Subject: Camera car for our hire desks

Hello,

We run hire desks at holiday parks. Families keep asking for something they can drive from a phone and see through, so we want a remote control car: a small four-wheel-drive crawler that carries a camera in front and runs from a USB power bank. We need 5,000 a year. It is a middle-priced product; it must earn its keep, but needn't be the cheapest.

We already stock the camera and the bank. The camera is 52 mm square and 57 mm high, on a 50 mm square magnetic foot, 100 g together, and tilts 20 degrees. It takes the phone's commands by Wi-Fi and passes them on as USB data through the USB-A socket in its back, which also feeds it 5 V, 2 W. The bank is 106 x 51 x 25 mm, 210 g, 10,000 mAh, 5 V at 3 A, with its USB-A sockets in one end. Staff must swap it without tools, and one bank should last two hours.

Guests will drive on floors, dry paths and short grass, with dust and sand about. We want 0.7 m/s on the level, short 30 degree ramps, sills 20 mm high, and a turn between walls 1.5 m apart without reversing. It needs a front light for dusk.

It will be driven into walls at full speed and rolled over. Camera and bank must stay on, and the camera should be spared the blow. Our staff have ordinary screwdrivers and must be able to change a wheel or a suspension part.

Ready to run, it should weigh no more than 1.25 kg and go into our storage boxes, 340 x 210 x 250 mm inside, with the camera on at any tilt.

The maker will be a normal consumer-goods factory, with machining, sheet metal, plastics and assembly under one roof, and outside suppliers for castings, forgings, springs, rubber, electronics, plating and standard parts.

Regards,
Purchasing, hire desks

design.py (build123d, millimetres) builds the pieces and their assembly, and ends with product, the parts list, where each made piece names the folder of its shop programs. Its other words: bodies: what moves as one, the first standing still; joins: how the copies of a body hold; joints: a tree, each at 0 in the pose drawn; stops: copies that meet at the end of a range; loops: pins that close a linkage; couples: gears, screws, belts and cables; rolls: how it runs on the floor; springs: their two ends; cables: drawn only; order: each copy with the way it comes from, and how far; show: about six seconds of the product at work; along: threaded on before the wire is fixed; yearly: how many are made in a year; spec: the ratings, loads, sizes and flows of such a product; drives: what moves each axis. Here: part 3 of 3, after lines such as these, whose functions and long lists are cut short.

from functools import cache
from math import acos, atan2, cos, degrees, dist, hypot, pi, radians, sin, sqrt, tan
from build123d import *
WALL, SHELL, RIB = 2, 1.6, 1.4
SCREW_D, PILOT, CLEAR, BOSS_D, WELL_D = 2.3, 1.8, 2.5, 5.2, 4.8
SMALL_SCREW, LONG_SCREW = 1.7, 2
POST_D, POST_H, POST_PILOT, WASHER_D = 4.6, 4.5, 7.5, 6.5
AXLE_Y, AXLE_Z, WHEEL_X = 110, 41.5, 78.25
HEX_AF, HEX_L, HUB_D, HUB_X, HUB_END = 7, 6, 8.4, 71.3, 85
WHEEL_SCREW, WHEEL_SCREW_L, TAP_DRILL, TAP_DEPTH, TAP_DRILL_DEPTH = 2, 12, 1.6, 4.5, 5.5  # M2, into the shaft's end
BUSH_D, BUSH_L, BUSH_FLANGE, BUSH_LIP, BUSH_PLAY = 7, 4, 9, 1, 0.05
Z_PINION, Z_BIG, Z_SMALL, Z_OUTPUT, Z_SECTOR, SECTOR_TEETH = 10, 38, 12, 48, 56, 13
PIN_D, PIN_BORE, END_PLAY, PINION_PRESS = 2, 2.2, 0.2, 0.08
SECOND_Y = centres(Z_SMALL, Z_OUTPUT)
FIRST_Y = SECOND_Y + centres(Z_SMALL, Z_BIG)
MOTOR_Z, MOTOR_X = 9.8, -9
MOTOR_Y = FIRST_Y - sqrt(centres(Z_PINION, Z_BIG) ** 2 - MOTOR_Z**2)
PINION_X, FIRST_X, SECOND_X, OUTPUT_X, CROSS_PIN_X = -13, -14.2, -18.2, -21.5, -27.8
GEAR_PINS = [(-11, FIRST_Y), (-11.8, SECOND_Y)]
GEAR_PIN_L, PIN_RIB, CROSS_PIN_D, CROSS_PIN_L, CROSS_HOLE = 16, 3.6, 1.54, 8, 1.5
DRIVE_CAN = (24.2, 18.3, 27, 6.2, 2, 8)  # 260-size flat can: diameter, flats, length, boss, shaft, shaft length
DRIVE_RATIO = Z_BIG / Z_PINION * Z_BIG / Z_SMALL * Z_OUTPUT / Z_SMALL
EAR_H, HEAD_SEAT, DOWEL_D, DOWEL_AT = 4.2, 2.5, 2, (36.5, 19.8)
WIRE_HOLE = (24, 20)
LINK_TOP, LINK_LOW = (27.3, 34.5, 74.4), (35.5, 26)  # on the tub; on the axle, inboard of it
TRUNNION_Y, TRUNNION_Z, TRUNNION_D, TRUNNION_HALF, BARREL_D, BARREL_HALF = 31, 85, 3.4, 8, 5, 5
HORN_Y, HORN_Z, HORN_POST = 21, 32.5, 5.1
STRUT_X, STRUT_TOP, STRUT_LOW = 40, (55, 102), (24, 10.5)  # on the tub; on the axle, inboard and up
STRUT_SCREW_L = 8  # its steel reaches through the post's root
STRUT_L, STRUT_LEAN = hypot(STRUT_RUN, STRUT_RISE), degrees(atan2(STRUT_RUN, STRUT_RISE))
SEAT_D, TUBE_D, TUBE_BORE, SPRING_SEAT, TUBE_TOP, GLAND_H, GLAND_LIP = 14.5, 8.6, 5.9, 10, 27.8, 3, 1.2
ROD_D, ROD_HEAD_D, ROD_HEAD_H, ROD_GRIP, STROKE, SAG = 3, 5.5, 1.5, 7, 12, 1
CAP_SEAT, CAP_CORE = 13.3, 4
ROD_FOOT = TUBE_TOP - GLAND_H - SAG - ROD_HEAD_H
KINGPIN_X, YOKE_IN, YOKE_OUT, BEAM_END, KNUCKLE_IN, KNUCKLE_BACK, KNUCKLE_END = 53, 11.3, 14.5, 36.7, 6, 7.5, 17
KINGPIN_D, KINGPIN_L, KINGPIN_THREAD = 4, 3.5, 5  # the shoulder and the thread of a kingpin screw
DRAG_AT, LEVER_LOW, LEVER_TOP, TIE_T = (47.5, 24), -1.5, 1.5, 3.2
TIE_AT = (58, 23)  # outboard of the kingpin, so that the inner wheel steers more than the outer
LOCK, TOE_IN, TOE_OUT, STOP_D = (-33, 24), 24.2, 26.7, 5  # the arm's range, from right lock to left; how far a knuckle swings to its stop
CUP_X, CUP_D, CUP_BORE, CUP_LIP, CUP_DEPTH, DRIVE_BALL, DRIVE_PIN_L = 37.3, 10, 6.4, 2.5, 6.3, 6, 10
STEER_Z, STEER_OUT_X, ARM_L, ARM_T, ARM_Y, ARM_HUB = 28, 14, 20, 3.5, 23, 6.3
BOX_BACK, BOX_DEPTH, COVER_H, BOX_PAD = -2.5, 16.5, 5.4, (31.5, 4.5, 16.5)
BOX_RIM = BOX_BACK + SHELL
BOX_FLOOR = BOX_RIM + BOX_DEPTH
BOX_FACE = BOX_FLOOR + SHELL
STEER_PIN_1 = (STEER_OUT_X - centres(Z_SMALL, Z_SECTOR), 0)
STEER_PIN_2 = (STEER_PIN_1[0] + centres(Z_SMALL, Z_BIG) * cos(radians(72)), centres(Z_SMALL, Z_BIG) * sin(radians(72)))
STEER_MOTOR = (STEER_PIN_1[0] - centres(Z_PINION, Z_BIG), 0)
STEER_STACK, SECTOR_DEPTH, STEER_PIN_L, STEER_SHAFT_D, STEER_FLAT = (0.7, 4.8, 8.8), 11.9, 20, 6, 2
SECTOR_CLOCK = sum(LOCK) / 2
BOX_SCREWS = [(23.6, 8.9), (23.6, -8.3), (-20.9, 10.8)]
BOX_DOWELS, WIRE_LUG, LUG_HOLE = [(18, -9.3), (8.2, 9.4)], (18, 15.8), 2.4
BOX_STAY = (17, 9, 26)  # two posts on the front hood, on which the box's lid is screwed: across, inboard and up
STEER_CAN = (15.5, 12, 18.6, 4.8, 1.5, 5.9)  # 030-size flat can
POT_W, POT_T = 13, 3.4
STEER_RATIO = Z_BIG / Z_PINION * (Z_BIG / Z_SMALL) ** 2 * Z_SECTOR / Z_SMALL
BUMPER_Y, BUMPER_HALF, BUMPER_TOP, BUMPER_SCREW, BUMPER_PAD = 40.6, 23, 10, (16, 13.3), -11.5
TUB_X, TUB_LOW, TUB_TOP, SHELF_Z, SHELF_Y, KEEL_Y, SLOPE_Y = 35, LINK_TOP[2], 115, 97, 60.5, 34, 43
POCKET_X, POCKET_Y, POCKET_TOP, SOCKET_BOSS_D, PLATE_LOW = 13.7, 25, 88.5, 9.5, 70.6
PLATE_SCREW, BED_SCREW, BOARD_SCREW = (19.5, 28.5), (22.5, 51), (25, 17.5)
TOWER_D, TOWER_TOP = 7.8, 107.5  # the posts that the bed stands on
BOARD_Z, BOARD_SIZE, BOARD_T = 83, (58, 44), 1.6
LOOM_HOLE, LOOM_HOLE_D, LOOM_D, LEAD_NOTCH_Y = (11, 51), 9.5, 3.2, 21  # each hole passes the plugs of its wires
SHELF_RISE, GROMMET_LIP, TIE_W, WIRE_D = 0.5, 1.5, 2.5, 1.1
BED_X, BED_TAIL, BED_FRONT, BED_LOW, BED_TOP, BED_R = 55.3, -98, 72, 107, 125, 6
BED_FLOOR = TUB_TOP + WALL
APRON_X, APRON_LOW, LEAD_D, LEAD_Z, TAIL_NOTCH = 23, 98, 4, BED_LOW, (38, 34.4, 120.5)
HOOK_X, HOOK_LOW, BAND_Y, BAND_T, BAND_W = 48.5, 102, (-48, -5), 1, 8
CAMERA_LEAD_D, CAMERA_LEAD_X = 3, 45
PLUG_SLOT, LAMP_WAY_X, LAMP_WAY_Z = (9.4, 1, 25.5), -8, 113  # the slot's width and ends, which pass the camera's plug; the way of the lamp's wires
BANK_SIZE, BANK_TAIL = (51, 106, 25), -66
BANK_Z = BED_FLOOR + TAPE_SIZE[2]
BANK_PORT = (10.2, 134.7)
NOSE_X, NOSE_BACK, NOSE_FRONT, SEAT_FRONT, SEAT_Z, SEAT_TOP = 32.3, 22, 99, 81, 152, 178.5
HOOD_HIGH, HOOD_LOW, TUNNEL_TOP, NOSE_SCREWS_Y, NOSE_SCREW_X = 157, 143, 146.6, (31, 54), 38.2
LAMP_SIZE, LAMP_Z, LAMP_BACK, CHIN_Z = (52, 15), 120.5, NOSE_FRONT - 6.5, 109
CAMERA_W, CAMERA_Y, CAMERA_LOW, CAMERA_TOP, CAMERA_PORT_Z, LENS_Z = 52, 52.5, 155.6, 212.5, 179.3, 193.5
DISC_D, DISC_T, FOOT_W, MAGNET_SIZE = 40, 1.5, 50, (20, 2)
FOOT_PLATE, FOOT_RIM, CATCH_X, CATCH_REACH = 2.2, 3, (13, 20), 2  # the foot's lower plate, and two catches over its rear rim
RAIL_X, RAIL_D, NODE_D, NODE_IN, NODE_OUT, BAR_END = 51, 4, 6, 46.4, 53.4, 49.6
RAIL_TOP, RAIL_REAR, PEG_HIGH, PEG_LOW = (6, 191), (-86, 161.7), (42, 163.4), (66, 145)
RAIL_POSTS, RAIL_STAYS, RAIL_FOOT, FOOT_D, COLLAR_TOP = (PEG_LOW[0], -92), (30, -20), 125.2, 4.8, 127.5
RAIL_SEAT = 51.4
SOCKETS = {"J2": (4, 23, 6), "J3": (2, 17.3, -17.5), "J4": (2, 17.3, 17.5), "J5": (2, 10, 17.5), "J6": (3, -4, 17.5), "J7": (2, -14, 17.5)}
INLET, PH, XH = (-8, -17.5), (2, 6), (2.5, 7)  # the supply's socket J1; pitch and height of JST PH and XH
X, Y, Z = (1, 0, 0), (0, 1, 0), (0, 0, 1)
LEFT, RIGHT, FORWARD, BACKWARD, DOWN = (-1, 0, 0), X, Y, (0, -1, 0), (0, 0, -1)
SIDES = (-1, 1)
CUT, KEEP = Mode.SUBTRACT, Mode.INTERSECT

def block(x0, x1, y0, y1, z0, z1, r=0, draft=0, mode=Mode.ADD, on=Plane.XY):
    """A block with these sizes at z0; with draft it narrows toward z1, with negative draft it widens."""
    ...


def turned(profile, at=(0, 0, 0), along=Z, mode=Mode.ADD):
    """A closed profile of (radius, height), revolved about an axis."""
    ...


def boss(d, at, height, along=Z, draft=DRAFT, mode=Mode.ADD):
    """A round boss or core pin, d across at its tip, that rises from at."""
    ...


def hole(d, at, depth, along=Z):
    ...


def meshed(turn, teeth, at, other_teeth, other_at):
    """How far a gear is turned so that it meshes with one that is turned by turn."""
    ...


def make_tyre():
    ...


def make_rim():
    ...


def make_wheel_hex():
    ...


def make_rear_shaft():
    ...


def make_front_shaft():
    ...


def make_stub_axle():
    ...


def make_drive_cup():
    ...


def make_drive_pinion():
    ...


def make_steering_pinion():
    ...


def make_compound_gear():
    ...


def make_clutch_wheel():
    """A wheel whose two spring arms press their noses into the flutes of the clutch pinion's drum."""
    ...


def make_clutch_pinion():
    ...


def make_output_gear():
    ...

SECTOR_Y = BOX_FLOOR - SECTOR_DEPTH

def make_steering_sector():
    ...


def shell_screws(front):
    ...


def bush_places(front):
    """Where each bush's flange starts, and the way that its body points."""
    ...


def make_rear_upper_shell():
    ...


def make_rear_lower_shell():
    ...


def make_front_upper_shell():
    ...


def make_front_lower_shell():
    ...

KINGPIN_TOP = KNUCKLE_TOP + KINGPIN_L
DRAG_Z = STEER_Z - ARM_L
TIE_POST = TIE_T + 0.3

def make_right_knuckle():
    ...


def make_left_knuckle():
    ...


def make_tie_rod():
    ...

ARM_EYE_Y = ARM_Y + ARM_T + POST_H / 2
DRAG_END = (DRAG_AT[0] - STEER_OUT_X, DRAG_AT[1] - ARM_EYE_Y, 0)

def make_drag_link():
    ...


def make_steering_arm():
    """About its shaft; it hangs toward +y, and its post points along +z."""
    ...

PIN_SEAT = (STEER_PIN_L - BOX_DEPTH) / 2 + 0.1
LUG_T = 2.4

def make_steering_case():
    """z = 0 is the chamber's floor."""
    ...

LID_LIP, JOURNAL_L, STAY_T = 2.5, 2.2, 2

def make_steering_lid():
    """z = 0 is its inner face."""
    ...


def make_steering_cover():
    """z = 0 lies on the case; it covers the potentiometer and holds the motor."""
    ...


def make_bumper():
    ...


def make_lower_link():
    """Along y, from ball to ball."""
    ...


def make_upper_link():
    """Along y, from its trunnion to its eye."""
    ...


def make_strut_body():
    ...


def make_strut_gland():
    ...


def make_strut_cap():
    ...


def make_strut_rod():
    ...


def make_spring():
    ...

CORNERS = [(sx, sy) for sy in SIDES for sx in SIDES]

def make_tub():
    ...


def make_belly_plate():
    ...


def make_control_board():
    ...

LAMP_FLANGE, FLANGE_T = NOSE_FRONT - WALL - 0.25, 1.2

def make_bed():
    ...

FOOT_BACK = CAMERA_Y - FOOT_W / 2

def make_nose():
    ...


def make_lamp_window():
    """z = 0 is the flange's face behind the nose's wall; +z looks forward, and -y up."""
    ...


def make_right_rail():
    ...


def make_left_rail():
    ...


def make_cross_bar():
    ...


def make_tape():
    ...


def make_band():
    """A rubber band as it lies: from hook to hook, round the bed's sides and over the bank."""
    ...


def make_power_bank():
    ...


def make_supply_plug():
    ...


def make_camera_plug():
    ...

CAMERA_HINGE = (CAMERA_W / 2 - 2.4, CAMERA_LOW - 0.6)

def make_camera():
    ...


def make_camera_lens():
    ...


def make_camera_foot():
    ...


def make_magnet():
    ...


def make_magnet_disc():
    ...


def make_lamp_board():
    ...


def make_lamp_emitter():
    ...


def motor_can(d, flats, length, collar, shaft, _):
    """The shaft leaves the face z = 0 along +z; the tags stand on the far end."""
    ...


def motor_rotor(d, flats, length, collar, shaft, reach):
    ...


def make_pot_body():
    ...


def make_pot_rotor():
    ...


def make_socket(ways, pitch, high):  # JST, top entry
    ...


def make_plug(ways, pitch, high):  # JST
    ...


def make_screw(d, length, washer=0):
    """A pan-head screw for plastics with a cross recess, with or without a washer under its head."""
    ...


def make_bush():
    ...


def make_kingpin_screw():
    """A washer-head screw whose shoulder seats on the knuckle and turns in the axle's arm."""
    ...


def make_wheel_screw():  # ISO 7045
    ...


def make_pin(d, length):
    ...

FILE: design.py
def make_spring_pin():  # as it sits, closed from 1.7
    r, bore = CROSS_PIN_D / 2, CROSS_PIN_D / 2 - 0.3
    with BuildPart() as pin:
        turned([(bore, 0), (r - 0.15, 0), (r, 0.3), (r, CROSS_PIN_L - 0.3), (r - 0.15, CROSS_PIN_L), (bore, CROSS_PIN_L)])
        block(0, r, -0.05, 0.05, 0, CROSS_PIN_L, mode=CUT)
    return pin.part


def make_grommet():
    bore, neck, lip = LOOM_D / 2, LOOM_HOLE_D / 2 + 0.05, LOOM_HOLE_D / 2 + GROMMET_LIP
    with BuildPart() as grommet:
        turned([(bore, -GROMMET_LIP), (neck, -GROMMET_LIP), (lip, -0.4), (lip, 0), (neck, 0), (neck, WALL), (lip, WALL), (lip, WALL + 0.4), (neck, WALL + GROMMET_LIP), (bore, WALL + GROMMET_LIP)])
    return grommet.part


def make_cable_tie(d):  # drawn tight round a lead and cut off
    with BuildPart() as tie:
        boss(d + 2, (0, 0, 0), TIE_W, draft=0)
        block(-2.2, 2.2, d / 2, d / 2 + 3.6, 0, 4.4, 0.5)
        hole(d, (0, 0, 0), TIE_W)
    return tie.part


# Places. end is -1 for the rear axle and 1 for the front one; side is -1 for the left and 1 for the right

def place(at, z_dir=Z, x_dir=None):
    return Plane(at, x_dir=x_dir or (Y if abs(z_dir[0]) > 0.9 else X), z_dir=z_dir).location


def on_axle(end, x, inboard=0, up=0):
    return (x, end * (AXLE_Y - inboard), AXLE_Z + up)


def on_front(x, ahead, up):
    return (x, AXLE_Y + ahead, AXLE_Z + up)


def on_box(spot, ahead, turn=0):
    return place(on_front(spot[0], ahead, STEER_Z + spot[1]), BACKWARD) * Rot(0, 0, turn)


def drive_place(end, x, inboard, up=0, turn=0):
    return place(on_axle(end, x, inboard, up), LEFT, (0, -end, 0)) * Rot(0, 0, turn)


def drive_turns(end):
    """How the second gear, the first and the pinion stand when the output gear stands at 0."""
    second = meshed(0, Z_OUTPUT, (0, 0), Z_SMALL, (SECOND_Y, 0))
    first = meshed(second, Z_BIG, (SECOND_Y, 0), Z_SMALL, (FIRST_Y, 0))
    return second, first, meshed(first, Z_BIG, (FIRST_Y, 0), Z_PINION, (MOTOR_Y, end * MOTOR_Z))


def steering_turns():
    third = meshed(180 + SECTOR_CLOCK, Z_SECTOR, (STEER_OUT_X, 0), Z_SMALL, STEER_PIN_1)
    second = meshed(third, Z_BIG, STEER_PIN_1, Z_SMALL, STEER_PIN_2)
    first = meshed(second, Z_BIG, STEER_PIN_2, Z_SMALL, STEER_PIN_1)
    return first, second, third, meshed(first, Z_BIG, STEER_PIN_1, Z_PINION, STEER_MOTOR)


def strut_ends(side, end):
    return on_axle(end, side * STRUT_X, *STRUT_LOW), (side * STRUT_X, end * STRUT_TOP[0], STRUT_TOP[1])


def strut_place(side, end, along=0):
    return Location(strut_ends(side, end)[0], (end * STRUT_LEAN, 0, 0)) * Pos(0, 0, along)


def link_ends(side, end):
    return (side * LINK_TOP[0], end * LINK_TOP[1], LINK_TOP[2]), on_axle(end, side * LINK_LOW[0], LINK_LOW[1])


def upper_ends(end):
    return (0, end * TRUNNION_Y, TRUNNION_Z), on_axle(end, 0, HORN_Y, HORN_Z)


def link_place(a, b):
    way = (Vector(b) - Vector(a)).normalized()
    across = way.cross(Vector(Z)).normalized()
    return Plane(a, x_dir=across, z_dir=across.cross(way)).location


def on_shelf(end, up):
    """Over the middle of a loom's hole, from the shelf's underside."""
    return (LOOM_HOLE[0], end * LOOM_HOLE[1], SHELF_Z + SHELF_RISE / 2 + up)


GROMMET_TOP = WALL + GROMMET_LIP
SUPPLY_TIE, CAMERA_TIE = (0, BED_TAIL + WALL + 0.3, LEAD_Z), (TUB_X - WALL - 0.3, LEAD_NOTCH_Y, 109)


def wheel_place(side, end, x):
    return place(on_axle(end, side * x), (side, 0, 0), DOWN)


if __name__ == "__main__":
    tyre, rim, wheel_hex, bush = make_tyre(), make_rim(), make_wheel_hex(), make_bush()
    compound_gear, output_gear, drive_pinion = make_compound_gear(), make_output_gear(), make_drive_pinion()
    drive_can, drive_rotor = motor_can(*DRIVE_CAN), motor_rotor(*DRIVE_CAN)
    drive_cup, stub_axle, lower_link, upper_link = make_drive_cup(), make_stub_axle(), make_lower_link(), make_upper_link()
    strut_body, strut_gland, strut_rod, strut_cap, spring = make_strut_body(), make_strut_gland(), make_strut_rod(), make_strut_cap(), make_spring()
    cross_bar, tape, band = make_cross_bar(), make_tape(), make_band()
    screw, washer_screw, wheel_screw = make_screw(SCREW_D, 8), make_screw(SCREW_D, 6, WASHER_D), make_wheel_screw()
    kingpin_screw, strut_screw = make_kingpin_screw(), make_screw(SCREW_D, STRUT_SCREW_L, WASHER_D)
    arm_screw, rail_screw, post_screw = make_screw(SMALL_SCREW, 6, WASHER_D), make_screw(SMALL_SCREW, 6), make_screw(LONG_SCREW, 16)
    gear_pin, steering_pin, cross_pin, drive_pin = make_pin(PIN_D, GEAR_PIN_L), make_pin(PIN_D, STEER_PIN_L), make_spring_pin(), make_pin(PIN_D, DRIVE_PIN_L)
    grommet, loom_tie = make_grommet(), make_cable_tie(CAMERA_LEAD_D)
    sockets, plugs = ({ways: make(ways, *PH) for ways in (2, 3, 4)} for make in (make_socket, make_plug))
    headers = lambda n: [Pos(x, y, BOARD_Z + BOARD_T) for ways, x, y in SOCKETS.values() if ways == n]
    steer = steering_turns()
    lamp = place((0, LAMP_BACK + 0.1, LAMP_Z), FORWARD)
    assembly = Compound(children=[
        Pos(0, 0, 0) * make_tub(),  # Tub-1
        Pos(0, 0, 0) * make_belly_plate(),  # Belly plate-1
        *[place((sx * PLATE_SCREW[0], sy * PLATE_SCREW[1], PLATE_LOW + 2), DOWN) * screw for sx, sy in CORNERS],  # Plate screw
        Pos(0, 0, BOARD_Z) * make_control_board(),  # Control board-1
        *[Pos(sx * BOARD_SCREW[0], sy * BOARD_SCREW[1], BOARD_Z + BOARD_T) * screw for sx, sy in CORNERS],  # Board screw
        Pos(*INLET, BOARD_Z + BOARD_T) * make_socket(2, *XH),  # Inlet socket-1
        Pos(*INLET, BOARD_Z + BOARD_T) * make_plug(2, *XH),  # Inlet plug-1
        *[at * sockets[2] for at in headers(2)],  # Two way socket
        *[at * sockets[3] for at in headers(3)],  # Three way socket
        *[at * sockets[4] for at in headers(4)],  # Four way socket
        *[at * plugs[2] for at in headers(2)],  # Two way plug
        *[at * plugs[3] for at in headers(3)],  # Three way plug
        *[at * plugs[4] for at in headers(4)],  # Four way plug
        *[Pos(on_shelf(e, 0)) * grommet for e in SIDES],  # Grommet
        Pos(on_shelf(-1, GROMMET_TOP)) * make_cable_tie(2 * WIRE_D),  # Rear tie-1
        Pos(on_shelf(1, GROMMET_TOP)) * Rot(0, 0, 180) * loom_tie,  # Cable tie-1
        place(CAMERA_TIE, LEFT, Z) * loom_tie,  # Cable tie-2
        place(SUPPLY_TIE, FORWARD, Z) * make_cable_tie(LEAD_D),  # Supply tie-1
        Pos(0, 0, 0) * make_bed(),  # Bed-1
        *[place((sx * BED_SCREW[0], sy * BED_SCREW[1], TOWER_TOP - WALL), DOWN) * screw for sx, sy in CORNERS],  # Bed screw
        Pos(0, 0, 0) * make_nose(),  # Nose-1
        *[Pos(s * NOSE_SCREW_X, y, BED_FLOOR + 2.4) * screw for s in SIDES for y in NOSE_SCREWS_Y],  # Nose screw
        place((0, LAMP_FLANGE, LAMP_Z), FORWARD) * make_lamp_window(),  # Lamp window-1
        lamp * make_lamp_board(),  # Lamp board-1
        lamp * make_lamp_emitter(),  # Lamp emitter-1
        Pos(0, 0, 0) * make_left_rail(),  # Left rail-1
        Pos(0, 0, 0) * make_right_rail(),  # Right rail-1
        *[Pos(0, y, z) * cross_bar for y, z in (RAIL_TOP, RAIL_REAR)],  # Cross bar
        *[place((s * RAIL_SEAT, y, z), (s, 0, 0)) * rail_screw for s in SIDES for y, z in (RAIL_TOP, RAIL_REAR, PEG_HIGH, PEG_LOW)],  # Rail screw
        *[place((s * RAIL_X, y, TUB_TOP), DOWN) * post_screw for s in SIDES for y in RAIL_POSTS],  # Post screw
        *[Pos(0, y, BED_FLOOR) * tape for y in BAND_Y],  # Tape
        Pos(0, BANK_TAIL, BANK_Z) * make_power_bank(),  # Power bank-1
        *[Pos(0, y, 0) * band for y in BAND_Y],  # Band
        Pos(BANK_PORT[0], BANK_TAIL, BANK_PORT[1]) * make_supply_plug(),  # Supply plug-1
        Pos(0, CAMERA_Y, SEAT_Z - DISC_T) * make_magnet_disc(),  # Magnet disc-1
        Pos(0, CAMERA_Y, 0) * make_camera_foot(),  # Camera foot-1
        Pos(0, CAMERA_Y, SEAT_Z) * make_magnet(),  # Foot magnet-1
        Pos(0, CAMERA_Y, 0) * make_camera(),  # Camera-1
        place((0, CAMERA_Y + CAMERA_W / 2 - 1.5, LENS_Z), FORWARD, LEFT) * make_camera_lens(),  # Camera lens-1
        Pos(0, CAMERA_Y - CAMERA_W / 2 + 1, CAMERA_PORT_Z) * make_camera_plug(),  # Camera plug-1
        Pos(on_axle(-1, 0)) * make_rear_upper_shell(),  # Rear upper shell-1
        Pos(on_axle(-1, 0)) * make_rear_lower_shell(),  # Rear lower shell-1
        Pos(on_axle(1, 0)) * make_front_upper_shell(),  # Front upper shell-1
        Pos(on_axle(1, 0)) * make_front_lower_shell(),  # Front lower shell-1
        *[place(on_axle(e, x, y, -HEAD_SEAT), DOWN) * screw for e in SIDES for x, y in shell_screws(e > 0)],  # Shell screw
        *[drive_place(e, MOTOR_X, MOTOR_Y, MOTOR_Z) * drive_can for e in SIDES],  # Drive motor
        *[drive_place(e, MOTOR_X, MOTOR_Y, MOTOR_Z) * drive_rotor for e in SIDES],  # Drive rotor
        *[drive_place(e, PINION_X, MOTOR_Y, MOTOR_Z, drive_turns(e)[2]) * drive_pinion for e in SIDES],  # Drive pinion
        *[drive_place(e, x, y, 0, turn) * compound_gear for e in SIDES for x, y, turn in ((FIRST_X, FIRST_Y, drive_turns(e)[1]), (SECOND_X, SECOND_Y, drive_turns(e)[0]))],  # Compound gear
        *[drive_place(e, x, y) * gear_pin for e in SIDES for x, y in GEAR_PINS],  # Gear pin
        *[drive_place(e, OUTPUT_X, 0) * output_gear for e in SIDES],  # Output gear
        *[place((CROSS_PIN_X, e * AXLE_Y - CROSS_PIN_L / 2, AXLE_Z), FORWARD) * cross_pin for e in SIDES],  # Cross pin
        place(on_axle(-1, 0), X) * make_rear_shaft(),  # Rear shaft-1
        place(on_axle(1, 0), X) * make_front_shaft(),  # Front shaft-1
        *[place(on_axle(e, x), (way, 0, 0)) * bush for e in SIDES for x, way in bush_places(e > 0)],  # Bush
        *[place(on_axle(1, s * (KINGPIN_X + x)), (s * way, 0, 0)) * bush for s in SIDES for x, way in ((KNUCKLE_BACK - BUSH_LIP, 1), (KNUCKLE_END + BUSH_LIP, -1))],  # Bush
        *[wheel_place(s, 1, CUP_X) * drive_cup for s in SIDES],  # Drive cup
        *[wheel_place(s, 1, KINGPIN_X) * stub_axle for s in SIDES],  # Stub axle
        *[Pos(on_axle(1, s * KINGPIN_X, 0, -DRIVE_PIN_L / 2)) * drive_pin for s in SIDES],  # Drive pin
        Pos(on_axle(1, -KINGPIN_X)) * make_left_knuckle(),  # Left knuckle-1
        Pos(on_axle(1, KINGPIN_X)) * make_right_knuckle(),  # Right knuckle-1
        *[place(on_axle(1, s * KINGPIN_X, 0, up * KINGPIN_TOP), (0, 0, up)) * kingpin_screw for s in SIDES for up in SIDES],  # Kingpin screw
        Pos(on_front(0, TIE_AT[1], LEVER_LOW - TIE_POST / 2)) * make_tie_rod(),  # Tie rod-1
        *[place(on_front(s * TIE_AT[0], TIE_AT[1], LEVER_LOW - TIE_POST), DOWN) * washer_screw for s in SIDES],  # Tie rod screw
        Pos(on_front(STEER_OUT_X, ARM_EYE_Y, DRAG_Z)) * make_drag_link(),  # Drag link-1
        place(on_front(STEER_OUT_X, ARM_EYE_Y + POST_H / 2, DRAG_Z), FORWARD) * washer_screw,  # Drag link screw-1
        Pos(on_front(*DRAG_AT, DRAG_Z + POST_H / 2)) * washer_screw,  # Drag link screw-2
        on_box((0, 0), BOX_FLOOR) * make_steering_case(),  # Steering case-1
        on_box((0, 0), BOX_RIM) * make_steering_lid(),  # Steering lid-1
        on_box((0, 0), BOX_FACE) * make_steering_cover(),  # Steering cover-1
        *[on_box(spot, BOX_BACK) * screw for spot in BOX_SCREWS],  # Box screw
        *[on_box(spot, BOX_FACE + SHELL) * Rot(180, 0, 0) * screw for spot in BOX_SCREWS],  # Box screw
        *[Pos(on_front(s * BOX_PAD[0], BOX_PAD[1], BOX_PAD[2] + LUG_T - 0.05)) * screw for s in SIDES],  # Lug screw
        *[Pos(on_axle(1, s * BOX_STAY[0], BOX_STAY[1], BOX_STAY[2] + STAY_T)) * screw for s in SIDES],  # Lug screw
        place(on_front(WIRE_LUG[0], BOX_RIM + 0.1, STEER_Z + WIRE_LUG[1]), FORWARD, LEFT) * make_cable_tie(2 * WIRE_D),  # Box tie-1
        on_box(STEER_MOTOR, BOX_FACE) * motor_can(*STEER_CAN),  # Steering motor-1
        on_box(STEER_MOTOR, BOX_FACE) * motor_rotor(*STEER_CAN),  # Steering rotor-1
        on_box(STEER_MOTOR, BOX_FLOOR - 0.3, steer[3]) * make_steering_pinion(),  # Steering pinion-1
        *[on_box(STEER_PIN_1, BOX_FLOOR - STEER_STACK[k], steer[k]) * compound_gear for k in (0, 2)],  # Compound gear
        on_box(STEER_PIN_2, BOX_FLOOR - STEER_STACK[1], steer[1]) * make_clutch_wheel(),  # Clutch wheel-1
        on_box(STEER_PIN_2, BOX_FLOOR - STEER_STACK[1], steer[1]) * make_clutch_pinion(),  # Clutch pinion-1
        *[on_box(spot, BOX_FLOOR + PIN_SEAT - 0.1) * steering_pin for spot in (STEER_PIN_1, STEER_PIN_2)],  # Steering pin
        on_box((STEER_OUT_X, 0), SECTOR_Y, 180) * make_steering_sector(),  # Steering sector-1
        on_box((STEER_OUT_X, 0), BOX_FACE) * make_pot_body(),  # Potentiometer-1
        on_box((STEER_OUT_X, 0), BOX_FACE, 180) * make_pot_rotor(),  # Potentiometer rotor-1
        place(on_front(STEER_OUT_X, ARM_Y, STEER_Z), FORWARD) * make_steering_arm(),  # Steering arm-1
        place(on_front(STEER_OUT_X, ARM_Y + ARM_HUB, STEER_Z), FORWARD) * arm_screw,  # Arm screw-1
        Pos(on_front(0, 0, 0)) * make_bumper(),  # Bumper-1
        *[place(on_front(s * BUMPER_SCREW[0], BUMPER_SCREW[1], BUMPER_PAD - WALL), DOWN) * screw for s in SIDES],  # Bumper screw
        *[link_place(*link_ends(s, e)) * lower_link for s, e in CORNERS],  # Lower link
        *[link_place(*upper_ends(e)) * upper_link for e in SIDES],  # Upper link
        *[Pos(on_axle(e, 0, HORN_Y, HORN_Z + HORN_POST / 2)) * washer_screw for e in SIDES],  # Horn screw
        *[strut_place(s, e) * strut_body for s, e in CORNERS],  # Strut body
        *[strut_place(s, e, TUBE_TOP) * strut_gland for s, e in CORNERS],  # Strut gland
        *[strut_place(s, e, ROD_FOOT) * strut_rod for s, e in CORNERS],  # Strut rod
        *[strut_place(s, e, STRUT_L) * Rot(180, 0, 0) * strut_cap for s, e in CORNERS],  # Strut cap
        *[strut_place(s, e, SPRING_SEAT) * spring for s, e in CORNERS],  # Spring

        *[place(tuple(Vector(at) + Vector(s * POST_H / 2, 0, 0)), (s, 0, 0)) * strut_screw for s, e in CORNERS for at in strut_ends(s, e)],  # Strut screw
        *[wheel_place(s, e, HUB_X) * wheel_hex for s, e in CORNERS],  # Wheel hex
        *[wheel_place(s, e, WHEEL_X) * rim for s, e in CORNERS],  # Rim
        *[wheel_place(s, e, WHEEL_X) * tyre for s, e in CORNERS],  # Tyre
        *[wheel_place(s, e, HUB_END + 2) * wheel_screw for s, e in CORNERS],  # Wheel screw
    ])

ENDS = {-1: "rear", 1: "front"}
CORNER_NAMES = [f"{ENDS[e]} {'left' if s < 0 else 'right'}" for s, e in CORNERS]
HEAVE, ROLL = (-1.7, 19), 13.5


def copies(name, *numbers):
    return [f"{name}-{n}" for n in numbers]


def run(name, first, last):
    return copies(name, *range(first, last + 1))


def made(name, material, finish):
    return {name: {"folder": name.lower().replace(" ", "_"), "material": material, "finish": finish}}


def bought(name, what, finish, material, grams):
    return {name: {"bought": what, "finish": finish, "material": material, "grams": grams}}


def washer_head(name, d=SCREW_D, length=6, shoulder=0):
    thread = {"male": True, "d": d, "pitch": -1, "from": [0, 0, -shoulder], "to": [0, 0, -shoulder - length]}
    what = f"washer-head screw for plastics {d} x {length}, cross recess, head {WASHER_D}" + (f", shoulder {KINGPIN_D} x {shoulder}" if shoulder else "")
    return {name: {"bought": what, "finish": "blackened steel", "material": "steel", "grams": 0.7 if shoulder else 0.35, "threads": [thread]}}


def wheel(n):
    return [f"Wheel hex-{n}", f"Rim-{n}", f"Tyre-{n}", f"Wheel screw-{n}"]


def put(what, way=None, travel=30, **more):
    return {"put": [what] if isinstance(what, str) else what, **({"from": way, "travel": travel} if way else {}), **more}


def group(name, *steps):
    return {"group": name, "steps": list(steps)}


BODY, CHASSIS, SATIN = "#3a3b3e plastic", "#303134 plastic", "#27282a plastic"
CAMERA = "cube camera 1080p, Wi-Fi, 5 V 2 W, on a magnetic friction-hinge foot"
DRIVE_MOTOR, STEERING_MOTOR = "brushed DC motor, 260-size flat can, 5 V, 1 A stalled, 9900 rpm, knurled shaft, with suppression capacitor", "brushed DC motor, 030-size flat can, 5 V, 0.4 A stalled, 10000 rpm, knurled shaft, with suppression capacitor"
POT, LAMP = "hollow-shaft potentiometer 10k, 6 mm D bore", "COB LED strip 48 x 11, 3 V 0.7 W, 70 lm, 6000 K"

pieces = {}
for names, material, finish in (
        (["Bed", "Nose", "Left rail", "Right rail", "Cross bar"], "PC", BODY),
        (["Tub"], "ABS", BODY),
        (["Belly plate", "Rear upper shell", "Rear lower shell", "Front upper shell", "Front lower shell", "Steering case", "Steering lid", "Steering cover", "Bumper", "Rim", "Strut body", "Strut gland", "Strut cap"], "ABS", CHASSIS),
        (["Lower link", "Left knuckle", "Right knuckle", "Steering arm", "Drive cup", "Wheel hex"], "PA6", SATIN),
        (["Upper link", "Tie rod", "Drag link", "Steering sector"], "PA6-GF30", SATIN),
        (["Compound gear", "Clutch wheel"], "acetal (POM)", "white plastic"),
        (["Drive pinion", "Steering pinion", "Clutch pinion", "Output gear"], "PA6", "#e8e0c8 plastic"),
        (["Lamp window"], "PC", "clear"), (["Tyre"], "rubber NR", "#2c2c2e rubber"), (["Tape"], "rubber EPDM", "black rubber"),
        (["Rear shaft", "Front shaft", "Stub axle"], "free-cutting steel 11SMnPb30", "zinc steel"), (["Strut rod"], "cold-heading steel C10C", "blackened steel"),
        (["Spring"], "spring steel", "blackened steel"), (["Control board"], "FR4", "green plastic")):
    for name in names:
        pieces |= made(name, material, finish)
for names, size in ((["Plate screw", "Bed screw", "Nose screw", "Shell screw", "Box screw", "Lug screw", "Bumper screw", "Board screw"], "2.3x8"), (["Rail screw"], "1.7x6"), (["Post screw"], "2x16")):
    pieces |= {name: {"bought": f"TAPPING {size}", "finish": "blackened steel"} for name in names}
for name in ("Tie rod screw", "Drag link screw", "Horn screw"):
    pieces |= washer_head(name)
pieces |= washer_head("Strut screw", length=STRUT_SCREW_L) | washer_head("Kingpin screw", length=KINGPIN_THREAD, shoulder=KINGPIN_L)
pieces |= {"Wheel screw": {"bought": f"ISO7045 M{WHEEL_SCREW}x{WHEEL_SCREW_L}", "finish": "blackened steel"}}
pieces |= washer_head("Arm screw", SMALL_SCREW) | {"Foot magnet": {"bought": f"MAGNET {MAGNET_SIZE[0]}x{MAGNET_SIZE[1]}"}}
pieces |= {name: {"bought": f"ISO2338 {d}x{length}"} for name, d, length in (("Gear pin", PIN_D, GEAR_PIN_L), ("Steering pin", PIN_D, STEER_PIN_L), ("Drive pin", PIN_D, DRIVE_PIN_L))}
for word, ways in (("Two", 2), ("Three", 3), ("Four", 4)):
    pieces |= bought(f"{word} way socket", f"JST PH header B{ways}B-PH-K with tinned pins, 2 A", "white plastic", "PA6", 0.1 * ways)
    pieces |= bought(f"{word} way plug", f"JST PH plug PHR-{ways} with crimp contacts, 2 A", "white plastic", "PA6", 0.1 * ways)
for line in (
        ("Inlet socket", "JST XH header B2B-XH-A with tinned pins, 3 A", "white plastic", "PA6", 0.3), ("Inlet plug", "JST XH plug XHP-2 with crimp contacts, 3 A", "white plastic", "PA6", 0.3),
        ("Drive motor", DRIVE_MOTOR, "zinc steel", "steel", 19), ("Drive rotor", DRIVE_MOTOR, "copper", "steel", 10),
        ("Steering motor", STEERING_MOTOR, "zinc steel", "steel", 7), ("Steering rotor", STEERING_MOTOR, "copper", "steel", 3),
        ("Potentiometer", POT, "black plastic", "PA6", 0.7), ("Potentiometer rotor", POT, "white plastic", "acetal (POM)", 0.2),
        ("Lamp board", LAMP, "white paint", "aluminium", 1.5), ("Lamp emitter", LAMP, "#f0c020 plastic", "PC", 0.4),
        ("Power bank", "USB power bank 10000 mAh lithium with protection and thermistor, 5 V 3 A", SATIN, "PC-ABS", 210),
        ("Camera", CAMERA, BODY, "ABS", 76), ("Camera lens", CAMERA, "#101014 plastic", "PC", 6), ("Camera foot", CAMERA, SATIN, "ABS", 13),
        ("Magnet disc", "self-adhesive mild steel disc 40 x 1.5", "blackened steel", "mild steel S235", 14.8),
        ("Supply plug", "USB-A plug, moulded on its lead, 5 V 3 A", BODY, "PVC", 6), ("Camera plug", "USB-A right-angle plug, moulded on its lead", BODY, "PVC", 6),
        ("Bush", f"oil-impregnated sintered bronze flange bush 4 x {BUSH_D} x {BUSH_L}, flange {BUSH_FLANGE} x {BUSH_LIP}", "bronze", "sintered bronze", 0.85),
        ("Cross pin", "slotted spring pin ISO 8752 1.5 x 8", "blackened steel", "spring steel", 0.1), ("Grommet", "split rubber grommet for a 9.5 hole in a 2 panel, bore 3.2", "black rubber", "rubber EPDM", 0.6),
        *((name, "cable tie 2.5 x 100", "black plastic", "PA6", 0.1) for name in ("Rear tie", "Cable tie", "Supply tie", "Box tie")),
        ("Band", "rubber band 70 x 1.8 x 1", "black rubber", "rubber NR", 0.3)):
    pieces |= bought(*line)

bodies = {
    "chassis": ["Tub-1"],
    "camera": ["Camera-1", "Camera lens-1", "Camera plug-1"],
    "rear axle": ["Rear upper shell-1", "Rear lower shell-1", *run("Shell screw", 1, 7), "Drive motor-1", *run("Gear pin", 1, 2), *run("Bush", 1, 3), "Horn screw-1", *copies("Strut screw", 1, 3)],
    "front axle": ["Front upper shell-1", "Front lower shell-1", *run("Shell screw", 8, 12), "Drive motor-2", *run("Gear pin", 3, 4), *run("Bush", 4, 5), "Horn screw-2", *copies("Strut screw", 5, 7),
                   "Steering case-1", "Steering lid-1", "Steering cover-1", *run("Box screw", 1, 6), *run("Lug screw", 1, 4), "Box tie-1", "Steering motor-1", *run("Steering pin", 1, 2), "Potentiometer-1", "Bumper-1", *run("Bumper screw", 1, 2)],
    "rear shaft": ["Rear shaft-1", "Output gear-1", "Cross pin-1", *wheel(1), *wheel(2)],
    "front shaft": ["Front shaft-1", "Output gear-2", "Cross pin-2", *run("Drive cup", 1, 2)],
    "left knuckle": ["Left knuckle-1", *run("Bush", 6, 7), *run("Kingpin screw", 1, 2), "Tie rod screw-1"],
    "right knuckle": ["Right knuckle-1", *run("Bush", 8, 9), *run("Kingpin screw", 3, 4), "Tie rod screw-2", "Drag link screw-2"],
    "left wheel": ["Stub axle-1", "Drive pin-1", *wheel(3)],
    "right wheel": ["Stub axle-2", "Drive pin-2", *wheel(4)],
    "tie rod": ["Tie rod-1"],
    "drag link": ["Drag link-1"],
    "steering arm": ["Steering sector-1", "Potentiometer rotor-1", "Steering arm-1", "Arm screw-1", "Drag link screw-1"],
    "steering rotor": ["Steering rotor-1", "Steering pinion-1"],
    "steering gear 1": ["Compound gear-5"], "steering gear 2": ["Clutch wheel-1", "Clutch pinion-1"], "steering gear 3": ["Compound gear-6"],
}
joints, loops, couples, springs, stops = [], [], [], [], []


def hinge(name, on, moves, at, axis, **more):
    joints.append({"name": name, "type": "hinge", "on": on, "moves": moves, "at": at, "axis": axis, **more})


def geared(follows, drive, wheel_teeth, pinion_teeth, pinion_copy, wheel_copy):
    couples.append({"follows": follows, "drive": drive, "ratio": -wheel_teeth / pinion_teeth, "between": [pinion_copy, wheel_copy]})


for n, (end, name) in enumerate(ENDS.items(), 1):
    axle, (trunnion, horn) = f"{name} axle", upper_ends(end)
    bodies |= {f"{name} upper link": [f"Upper link-{n}"], f"{name} first gear": [f"Compound gear-{2 * n - 1}"], f"{name} second gear": [f"Compound gear-{2 * n}"], f"{name} rotor": [f"Drive rotor-{n}", f"Drive pinion-{n}"]}
    hinge(f"{name} heave", "chassis", f"{name} upper link", trunnion, (end, 0, 0), range=HEAVE, lifted=True)
    # the struts' ends limit the twist; tilt and lean follow from the links, and their ranges are only bounds
    joints.append({"name": f"{name} twist", "type": "ball", "on": f"{name} upper link", "moves": axle, "at": horn, "axis": Y, "range": {"tilt": [-7, 7], "lean": [-7, 7], "turn": [-ROLL, ROLL]}, "after": {f"{name} heave": 8.5}})
    shaft = "rear drive" if end < 0 else "front shaft"
    hinge(shaft, axle, f"{name} shaft", on_axle(end, 0), LEFT)
    hinge(f"{name} second gear", axle, f"{name} second gear", on_axle(end, SECOND_X, SECOND_Y), LEFT)
    hinge(f"{name} first gear", axle, f"{name} first gear", on_axle(end, FIRST_X, FIRST_Y), LEFT)
    hinge(f"{name} rotor", axle, f"{name} rotor", on_axle(end, MOTOR_X, MOTOR_Y, MOTOR_Z), LEFT)
    geared(f"{name} second gear", shaft, Z_OUTPUT, Z_SMALL, f"Compound gear-{2 * n}", f"Output gear-{n}")
    geared(f"{name} first gear", f"{name} second gear", Z_BIG, Z_SMALL, f"Compound gear-{2 * n - 1}", f"Compound gear-{2 * n}")
    geared(f"{name} rotor", f"{name} first gear", Z_BIG, Z_PINION, f"Drive pinion-{n}", f"Compound gear-{2 * n - 1}")

for n, ((side, end), name) in enumerate(zip(CORNERS, CORNER_NAMES), 1):
    axle, (top, low), (foot, head) = f"{ENDS[end]} axle", link_ends(side, end), strut_ends(side, end)
    along = (Vector(head) - Vector(foot)).normalized()
    bodies |= {f"{name} link": [f"Lower link-{n}"], f"{name} plunger": [f"Strut cap-{n}", f"Strut rod-{n}"], f"{name} strut": [f"Strut body-{n}", f"Strut gland-{n}"]}
    joints.append({"name": f"{name} link", "type": "ball", "on": "chassis", "moves": f"{name} link", "at": top, "axis": (Vector(low) - Vector(top)).normalized(), "range": {"tilt": [-12, 12], "lean": [-25, 25], "turn": [-5, 5]}})
    joints.append({"name": f"{name} strut eye", "type": "ball", "on": "chassis", "moves": f"{name} plunger", "at": head, "axis": along, "range": {"tilt": [-12, 12], "lean": [-25, 25], "turn": [-3, 3]}})
    joints.append({"name": f"{name} strut", "type": "slide", "on": f"{name} plunger", "moves": f"{name} strut", "at": foot, "axis": along, "range": [-SAG, STROKE - SAG]})
    loops += [{"between": [f"{name} link", axle], "type": "ball", "at": low, "axis": X}, {"between": [f"{name} strut", axle], "type": "ball", "at": foot, "axis": X}]
    stops += [{"joint": f"{name} strut", "at": -SAG, "between": [f"Strut gland-{n}", f"Strut rod-{n}"]}, {"joint": f"{name} strut", "at": STROKE - SAG, "between": [f"Strut gland-{n}", f"Strut cap-{n}"]}]
    springs.append({"copy": f"Spring-{n}", "from": [f"{name} strut", Vector(foot) + along * SPRING_SEAT], "to": [f"{name} plunger", Vector(head) - along * CAP_SEAT]})

hinge("steering", "front axle", "steering arm", on_front(STEER_OUT_X, ARM_Y, STEER_Z), Y, range=LOCK)
for k, spot in enumerate((STEER_PIN_1, STEER_PIN_2, STEER_PIN_1)):
    hinge(f"steering gear {k + 1}", "front axle", f"steering gear {k + 1}", on_front(spot[0], BOX_FLOOR - STEER_STACK[k], STEER_Z + spot[1]), Y)
hinge("steering rotor", "front axle", "steering rotor", on_front(STEER_MOTOR[0], BOX_FACE, STEER_Z), Y)
geared("steering gear 3", "steering", Z_SECTOR, Z_SMALL, "Compound gear-6", "Steering sector-1")
geared("steering gear 2", "steering gear 3", Z_BIG, Z_SMALL, "Clutch pinion-1", "Compound gear-6")
geared("steering gear 1", "steering gear 2", Z_BIG, Z_SMALL, "Compound gear-5", "Clutch wheel-1")
geared("steering rotor", "steering gear 1", Z_BIG, Z_PINION, "Steering pinion-1", "Compound gear-5")
# A knock on a wheel slips the clutch at 0.33 N m on the arm, until a knuckle's lever meets its stop; the potentiometer lies beyond the clutch, and keeps the centre
for side, name in zip(SIDES, ("left", "right")):
    hinge(f"{name} kingpin", "front axle", f"{name} knuckle", on_axle(1, side * KINGPIN_X), Z, range=sorted((side * TOE_IN, -side * TOE_OUT)))
    hinge("front drive" if side < 0 else "right wheel", f"{name} knuckle", f"{name} wheel", on_axle(1, side * (KINGPIN_X + KNUCKLE_END - 5)), LEFT)
couples[:0] = [{"follows": "front shaft", "drive": "front drive", "ratio": 1, "between": ["Drive cup-1", "Drive pin-1"]},
               {"follows": "right wheel", "drive": "front shaft", "ratio": 1, "between": ["Drive pin-2", "Drive cup-2"]}]
hinge("tie rod", "right knuckle", "tie rod", on_front(*TIE_AT, LEVER_LOW - TIE_POST / 2), Z, range=[-31, 31])
joints.append({"name": "drag link", "type": "ball", "on": "steering arm", "moves": "drag link", "at": on_front(STEER_OUT_X, ARM_EYE_Y, DRAG_Z), "axis": Vector(DRAG_END).normalized(), "range": {"tilt": [-40, 40], "lean": [-40, 40], "turn": [-3, 3]}})
loops += [{"between": ["tie rod", "left knuckle"], "at": on_front(-TIE_AT[0], TIE_AT[1], LEVER_LOW - TIE_POST / 2), "axis": Z},
          {"between": ["drag link", "right knuckle"], "type": "ball", "at": on_front(*DRAG_AT, DRAG_Z), "axis": Z}]
hinge("camera tilt", "chassis", "camera", (0, CAMERA_Y + CAMERA_HINGE[0], CAMERA_HINGE[1]), LEFT, range=[0, 20], holds_by=["Camera foot-1", "Camera-1"])

plug_names = ["Inlet plug-1", *run("Two way plug", 1, 4), "Three way plug-1", "Four way plug-1"]
socket_names = [name.replace("plug", "socket") for name in plug_names]
joins = [
    *[[socket_name, "Control board-1", "solder"] for socket_name in socket_names], *[[a, b, "press"] for a, b in zip(plug_names, socket_names)],
    *[[f"Tape-{n}", "Bed-1", "glue"] for n in (1, 2)], *[[f"Band-{n}", other, "tie"] for n in (1, 2) for other in ("Bed-1", "Power bank-1")],
    ["Supply plug-1", "Power bank-1", "press"], ["Camera plug-1", "Camera-1", "press"], ["Magnet disc-1", "Nose-1", "glue"], ["Lamp window-1", "Nose-1", "glue"], ["Foot magnet-1", "Camera foot-1", "glue"], ["Foot magnet-1", "Magnet disc-1", "magnet"],
    *[[f"Drive pinion-{n}", f"Drive rotor-{n}", "press"] for n in (1, 2)], ["Steering pinion-1", "Steering rotor-1", "press"],
    *[[f"Cross pin-{n}", other, "press"] for n, shaft in ((1, "Rear shaft-1"), (2, "Front shaft-1")) for other in (shaft, f"Output gear-{n}")],
    *[[f"Grommet-{n}", "Tub-1", "press"] for n in (1, 2)],
    *[[f"Wheel hex-{n}", shaft, "press"] for n, shaft in enumerate(("Rear shaft-1", "Rear shaft-1", "Stub axle-1", "Stub axle-2"), 1)],
    *[[f"Drive cup-{n}", "Front shaft-1", "press"] for n in (1, 2)], *[[f"Drive pin-{n}", f"Stub axle-{n}", "press"] for n in (1, 2)],
    *[[f"Bush-{n}", "Left knuckle-1" if n < 8 else "Right knuckle-1", "press"] for n in range(6, 10)],
    *[pair for n in range(1, 5) for pair in ([f"Tyre-{n}", f"Rim-{n}", "press"], [f"Strut rod-{n}", f"Strut cap-{n}", "press"], [f"Strut gland-{n}", f"Strut body-{n}", "glue"])],
]

order = []
for n, (end, name) in enumerate(ENDS.items(), 1):
    order += [
        group(f"{name} motor", put([f"Drive motor-{n}", f"Drive rotor-{n}"]), put(f"Drive pinion-{n}", LEFT, 10)),
        group(f"{name} first gear", put(f"Gear pin-{2 * n - 1}"), put(f"Compound gear-{2 * n - 1}", LEFT, 18)),
        group(f"{name} second gear", put(f"Gear pin-{2 * n}"), put(f"Compound gear-{2 * n}", LEFT, 18))]
for n, (side, name) in enumerate(zip(SIDES, ("Left", "Right")), 1):
    outward, inward = (side, 0, 0), (-side, 0, 0)
    order += [
        group(f"{name} stub", put(f"Stub axle-{n}"), put(f"Drive pin-{n}", Z, 12)),
        group(f"{name} knuckle", put(f"{name} knuckle-1"), put(f"Bush-{4 + 2 * n}", inward, 20), put(f"Bush-{5 + 2 * n}", outward, 8), put(f"@{name} stub", inward, 35), put(f"Wheel hex-{n + 2}", outward, 12))]
for n, (side, end) in enumerate(CORNERS, 1):
    foot, head = strut_ends(side, end)
    along = (Vector(head) - Vector(foot)).normalized()
    order += [
        group(f"strut {n}", put(f"Strut body-{n}"), put(f"Strut rod-{n}", along, 15), put(f"Strut gland-{n}", along, 30), put(f"Spring-{n}", along, 45), put(f"Strut cap-{n}", along, 15)),
        group(f"wheel {n}", put(f"Rim-{n}"), put(f"Tyre-{n}", (-side, 0, 0), 35))]
order += [
    group("rear shaft", put("Rear shaft-1"), put("Output gear-1", LEFT, 65), put("Cross pin-1", Y, 12), put("Bush-1", LEFT, 50), put("Bush-2", LEFT, 15), put("Bush-3", RIGHT, 15), put("Wheel hex-1", LEFT, 12), put("Wheel hex-2", RIGHT, 12)),
    group("front shaft", put("Front shaft-1"), put("Output gear-2", LEFT, 30), put("Cross pin-2", Y, 12), put("Bush-4", LEFT, 15), put("Bush-5", RIGHT, 15), put("Drive cup-1", LEFT, 12), put("Drive cup-2", RIGHT, 12)),
    group("clutch", put("Clutch wheel-1"), put("Clutch pinion-1", BACKWARD, 10)),
    # the pinion is pressed on once the motor's collar sits in the case
    group("steering box", put("Steering case-1"), put(["Steering motor-1", "Steering rotor-1"], FORWARD, 12), put("Steering pinion-1", BACKWARD),
          put(["Potentiometer-1", "Potentiometer rotor-1"], FORWARD, 15), put("Steering cover-1", FORWARD), put(run("Box screw", 4, 6), FORWARD),
          put(run("Steering pin", 1, 2), BACKWARD), put("Compound gear-5", BACKWARD), put("@clutch", BACKWARD), put("Compound gear-6", BACKWARD), put("Steering sector-1", BACKWARD, 35),
          put("Steering lid-1", BACKWARD, 12), put(run("Box screw", 1, 3), BACKWARD, 12), put("Box tie-1", in_place="tied"),
          put("Steering arm-1", FORWARD, 15), put("Arm screw-1", FORWARD, 12), put("Drag link-1", FORWARD, 15), put("Drag link screw-1", FORWARD, 12)),
    # the upper shell lies on its back; each gear rolls into mesh as it is laid in, and the links' balls click into their seats
    group("rear axle", put("Rear upper shell-1"), put("@rear motor", DOWN), put("@rear first gear", DOWN), put("@rear second gear", DOWN), put("@rear shaft", DOWN), put(run("Lower link", 1, 2), DOWN, 60),
          put("Rear lower shell-1", DOWN), put(run("Shell screw", 1, 7), DOWN), put("Upper link-1", Z), put("Horn screw-1", Z, 12)),
    group("front axle", put("Front upper shell-1"), put("@front motor", DOWN), put("@front first gear", DOWN), put("@front second gear", DOWN), put("@front shaft", DOWN), put(run("Lower link", 3, 4), DOWN, 60),
          put("Front lower shell-1", DOWN), put(run("Shell screw", 8, 12), DOWN),
          put("@Left knuckle", LEFT), put("Kingpin screw-1", DOWN, 12), put("Kingpin screw-2", Z, 12), put("@Right knuckle", RIGHT), put("Kingpin screw-3", DOWN, 12), put("Kingpin screw-4", Z, 12),
          put("Tie rod-1", DOWN), put(run("Tie rod screw", 1, 2), DOWN, 12), put("@steering box", Z), put(run("Lug screw", 1, 4), Z), put("Drag link screw-2", Z, 12),
          put("Bumper-1", DOWN), put(run("Bumper screw", 1, 2), DOWN, 12), put("Upper link-2", Z), put("Horn screw-2", Z, 12)),
    group("camera", put(["Camera foot-1", "Camera-1", "Camera lens-1"]), put("Foot magnet-1", DOWN, 5)),
    group("board", put("Control board-1"), put(socket_names, Z, 10)),
    group("nose", put("Nose-1"), put("Lamp window-1", path=[[0, -9, 0], [0, 0, -30]]), put("Magnet disc-1", Z)),
    # each axle clicks into the tub by its two balls and its trunnion, and hangs there until the belly plate shuts the seats
    put("Tub-1"), put("@rear axle", DOWN, 50), put("@front axle", DOWN, 50), put("Belly plate-1", DOWN, 60), put(run("Plate screw", 1, 4), DOWN, 12),
    *[step for n, (side, end) in enumerate(CORNERS, 1) for step in (put(f"@strut {n}", (side, 0, 0), 40), put(run("Strut screw", 2 * n - 1, 2 * n), (side, 0, 0), 12))],
    put("@board", Z, 40), put(run("Board screw", 1, 4), Z, 40), put(plug_names, Z),
    # every lead is finished with its plugs, and is laid into an open notch of the tub; none is threaded through the bed before that is screwed down
    put(run("Grommet", 1, 2), Z), put(["Rear tie-1", *run("Cable tie", 1, 2), "Supply tie-1"], in_place="tied"),
    put("Bed-1", Z), put(run("Bed screw", 1, 4), DOWN, 20), put(["Lamp board-1", "Lamp emitter-1"], Z, 20), put("@nose", Z, 40), put(run("Nose screw", 1, 4), Z, 15),
    *[step for n, (side, end) in enumerate(CORNERS, 1) for step in (put(f"@wheel {n}", (side, 0, 0), 35), put(f"Wheel screw-{n}", (side, 0, 0), 15))],
    put(run("Tape", 1, 2), Z), put("Power bank-1", path=[[0, 0, 3.4], [0, -22, 0], [0, 0, 40]]), put(run("Band", 1, 2), in_place="wound"),
    put("Left rail-1", LEFT), put(run("Cross bar", 1, 2), RIGHT, 15), put("Right rail-1", RIGHT),
    put(run("Rail screw", 1, 4), LEFT, 12), put(run("Rail screw", 5, 8), RIGHT, 12), put(run("Post screw", 1, 4), DOWN, 20),
    # the camera's foot is slid under the catches with its front lifted, and drops behind the front ridge
    put("@camera", turn={"at": (0, FOOT_BACK, SEAT_Z), "axis": X, "angle": 2.5}, path=[[0, CATCH_REACH + 0.2, 0], [0, 0, 40]]), put("Camera plug-1", BACKWARD, 12), put("Supply plug-1", BACKWARD, 12),
]

SOCKET_TOP = BOARD_Z + BOARD_T + PH[1] + 2


def from_plug(name, pin):
    """A wire leaves its plug on the board upward."""
    ways, x, y = SOCKETS[name]
    return ["chassis", (x + 2 * pin - ways + 1, y, SOCKET_TOP), Z]


def loom(name, pin, end, dx, dy):
    """From a plug, over the tub's shelf and down through tie and grommet, to the slack above the axle."""
    x, y = LOOM_HOLE[0] + dx, end * LOOM_HOLE[1] + dy
    return [from_plug(name, pin), ["chassis", ((SOCKETS[name][1] + 2 * x) / 3, end * 42, 110 + dy), (0, end, 0)], *(["chassis", (x, y, on_shelf(end, up)[2]), DOWN] for up in (GROMMET_TOP + TIE_W, -GROMMET_LIP))]


def through_lug(k):
    """The kth of the five steering wires, from the slack above the axle through the lid's lug and its tie."""
    x, up = WIRE_LUG[0] + 0.7 * cos(radians(90 + 72 * k)), STEER_Z + WIRE_LUG[1] + 0.7 * sin(radians(90 + 72 * k))
    return [["front axle", on_front(x - 2, -22, up + 1), (0.2, 1, 0.1)], *(["front axle", on_front(x, ahead, up), FORWARD] for ahead in (BOX_BACK, BOX_RIM + TIE_W))]


def wire(points, d=WIRE_D):
    return {"d": d, "finish": "black rubber", "through": points}


# Supply: 5 V, 3 A from the power bank, by the supply lead to J1, through a 3 A fuse. Pulling that plug stops everything. With all stalled and lit it gives 2.9 A.
#   Rear and front motors, 0.9 A each when stalled: bridges Q2 to Q5 and Q6 to Q9, on the shunts R3 and R4; two 0.2 mm2 wires each from J3 and J4.
#   U1 works the high and low switches with dead time, reads both currents, and cuts the drives when one stalls for 1 s.
#   It ramps their pulses, and shorts both motors before it reverses them and when commands cease, which brakes the car.
#   Steering motor, 0.4 A when stalled: bridge Q10 to Q13; two wires from J5. Its potentiometer: three wires from J6 to an analogue input of U1.
#   Lamp: 0.24 A through R2 and Q1; two wires from J7. U1 takes 0.01 A.
# Quiet rail, behind D1 and with a capacitor of its own: 0.01 A for U2, and 0.4 A for the camera, by its lead from J2; U2 turns its USB commands into serial data.
cables = [
    {"d": LEAD_D, "finish": BODY, "through": [
        ["chassis", (BANK_PORT[0], BANK_TAIL - 26, BANK_PORT[1]), BACKWARD], ["chassis", (BANK_PORT[0], BED_TAIL - 1, BANK_PORT[1]), BACKWARD], ["chassis", (BANK_PORT[0] / 2, BED_TAIL - 16, (BANK_PORT[1] + LEAD_Z) / 2), (-0.35, 0, -1)],
        ["chassis", (0, BED_TAIL - 1, LEAD_Z), FORWARD], ["chassis", (0, SUPPLY_TIE[1] + TIE_W, LEAD_Z), FORWARD], ["chassis", (-2, -SHELF_Y, LEAD_Z + 1.5), FORWARD], ["chassis", (-7, -35, 109.5), (-0.1, 1, -0.1)], ["chassis", (*INLET, BOARD_Z + BOARD_T + XH[1] + 2), DOWN]]},
    # the camera's lead bows toward the tail, with slack for the whole tilt
    {"d": CAMERA_LEAD_D, "finish": BODY, "through": [
        ["camera", (22.8, CAMERA_Y - CAMERA_W / 2 - 8.3, CAMERA_PORT_Z), X], ["chassis", (43, 10, 169), (0.6, -0.8, -0.9)], ["chassis", (50.5, -5, 149), (0.1, -0.2, -1)], ["chassis", (50, 3, 135), (-0.1, 1, -0.9)],
        ["chassis", (CAMERA_LEAD_X + 0.5, LEAD_NOTCH_Y - 3, BED_FLOOR + 2), (-0.2, 0.5, -1)],
        ["chassis", (TUB_X - 0.5, *CAMERA_TIE[1:]), LEFT], ["chassis", (CAMERA_TIE[0] - TIE_W, *CAMERA_TIE[1:]), LEFT], ["chassis", (21.5, 13, 105), (-0.1, -1, -0.7)], ["chassis", (*SOCKETS["J2"][1:], SOCKET_TOP), DOWN]]},
    *[wire([*loom(name, pin, end, s * WIRE_D / 2, -0.7 * (end > 0)), [f"{ENDS[end]} axle", on_axle(end, 20, 34, 30), (0.3, end, -0.2)], [f"{ENDS[end]} axle", on_axle(end, WIRE_HOLE[0], WIRE_HOLE[1] + s * 0.7, 16.5), DOWN],
            [f"{ENDS[end]} axle", on_axle(end, MOTOR_X + DRIVE_CAN[2] + 1.5, MOTOR_Y + s * DRIVE_CAN[0] * 0.3, MOTOR_Z), (-1, -end * s * 0.6, 0)]])
      for name, end in (("J3", -1), ("J4", 1)) for pin, s in enumerate(SIDES)],
    *[wire([*loom("J5", pin, 1, s * 1.1, 0.1), *through_lug(pin), ["front axle", on_front(WIRE_LUG[0] - 1.5, BOX_FACE - 4, STEER_Z + 16 + 0.8 * pin), FORWARD],
            ["front axle", on_front(STEER_PIN_2[0] + 6, BOX_FACE + 3.6, STEER_Z + 15.5 + 0.8 * pin), LEFT], ["front axle", on_front(STEER_MOTOR[0] + 6, BOX_FACE + 2, STEER_Z + 15 + 0.8 * pin), LEFT],
            ["front axle", on_front(STEER_MOTOR[0] - s * 0.6, BOX_FACE + 1.2, STEER_Z + 9.6), DOWN], ["front axle", on_front(STEER_MOTOR[0] - s * 0.6, BOX_FACE + 5, STEER_Z + 6.9), FORWARD],
            ["front axle", on_front(STEER_MOTOR[0] - s * 0.8, BOX_FACE + STEER_CAN[2] - 2, STEER_Z + 6.6), FORWARD], ["front axle", on_front(STEER_MOTOR[0] - s * STEER_CAN[0] * 0.3, BOX_FACE + STEER_CAN[2] + 1, STEER_Z + 0.9), DOWN]], 0.7)
      for pin, s in enumerate(SIDES)],
    *[wire([*loom("J6", pin, 1, 0.7 * (pin - 1), 0.8), *through_lug(pin + 2), ["front axle", on_front(WIRE_LUG[0] - 1.5 + 0.8 * pin, BOX_FLOOR, STEER_Z + 14.8), (-0.3, 1, 0)],
            ["front axle", on_front(STEER_OUT_X + 2.2 * (pin - 1), BOX_FACE + 1.65, STEER_Z + POT_W / 2 + 2.5), DOWN]], 0.7) for pin in range(3)],
    *[wire([from_plug("J7", pin), ["chassis", (LAMP_WAY_X - 2 + s, 36, 109), (0.2, 1, 0.3)], *(["chassis", (LAMP_WAY_X, y, LAMP_WAY_Z + s * 0.45 - 0.2), FORWARD] for y in (SHELF_Y - WALL, BED_FRONT + 1)),
            ["chassis", (s * 19, LAMP_BACK - 2, CHIN_Z + WALL + 1.4), (s * 0.6, 1, 0)], ["chassis", (s * 21.4, LAMP_BACK + 1.7, LAMP_Z - 4), Z]], 0.9) for pin, s in enumerate(SIDES)],
]

NM_PER_AMP, STAGE_EFFICIENCY = 0.0048, 0.9


def geared_down(ratio, stages, long_amps, most_amps, rpm):
    """What a motor gives at its joint, at the current that it bears for long and at the most that its bridge passes."""
    per_amp = NM_PER_AMP * ratio * STAGE_EFFICIENCY**stages
    return {"rated": round(per_amp * long_amps, 2), "peak": round(per_amp * most_amps, 2), "speed": round(6 * rpm / ratio)}


LEVEL = {"front heave": 0, "front twist.turn": 0, "rear heave": 0, "rear twist.turn": 0}

product = {
    "name": "Camera-carrying four-wheel-drive toy crawler",
    "yearly": 5000,
    "pieces": pieces, "bodies": bodies, "joins": joins, "joints": joints, "stops": stops, "loops": loops, "couples": couples, "springs": springs,
    "rolls": {"along": Y, "wheels": [["rear drive", "Tyre-1", "Tyre-2"], ["front drive", "Tyre-3"]]},
    "drives": [*[{"joint": f"{name} drive", "by": [f"Drive motor-{n}", f"Drive rotor-{n}"], **geared_down(DRIVE_RATIO, 3, 0.5, 0.9, 9900)} for n, name in enumerate(ENDS.values(), 1)],
               {"joint": "steering", "by": ["Steering motor-1", "Steering rotor-1"], **geared_down(STEER_RATIO, 4, 0.2, 0.4, 10000)}],
    "cables": cables, "order": order,
    "show": [{"light": True, "move": {**LEVEL, "roll": 260}, "seconds": 1.5}, {"move": {**LEVEL, "steering": LOCK[1]}, "seconds": 0.5}, {"move": {**LEVEL, "steering": LOCK[0]}, "seconds": 0.7},
             {"move": {**LEVEL, "steering": 0, "front heave": 9, "rear heave": 9, "roll": 330}, "seconds": 0.8}, {"move": {"front heave": 9, "rear heave": 9, "front twist.turn": 8, "rear twist.turn": -8, "roll": 400}, "seconds": 0.8},
             {"move": {**LEVEL, "camera tilt": 15, "roll": 470}, "seconds": 0.8}, {"move": {**LEVEL, "camera tilt": 0, "roll": 0}, "seconds": 1.5}],
    "spec": {"size": [188, 305, 212.5], "grams": 1100, "volts": 5, "run_hours": 2},
}
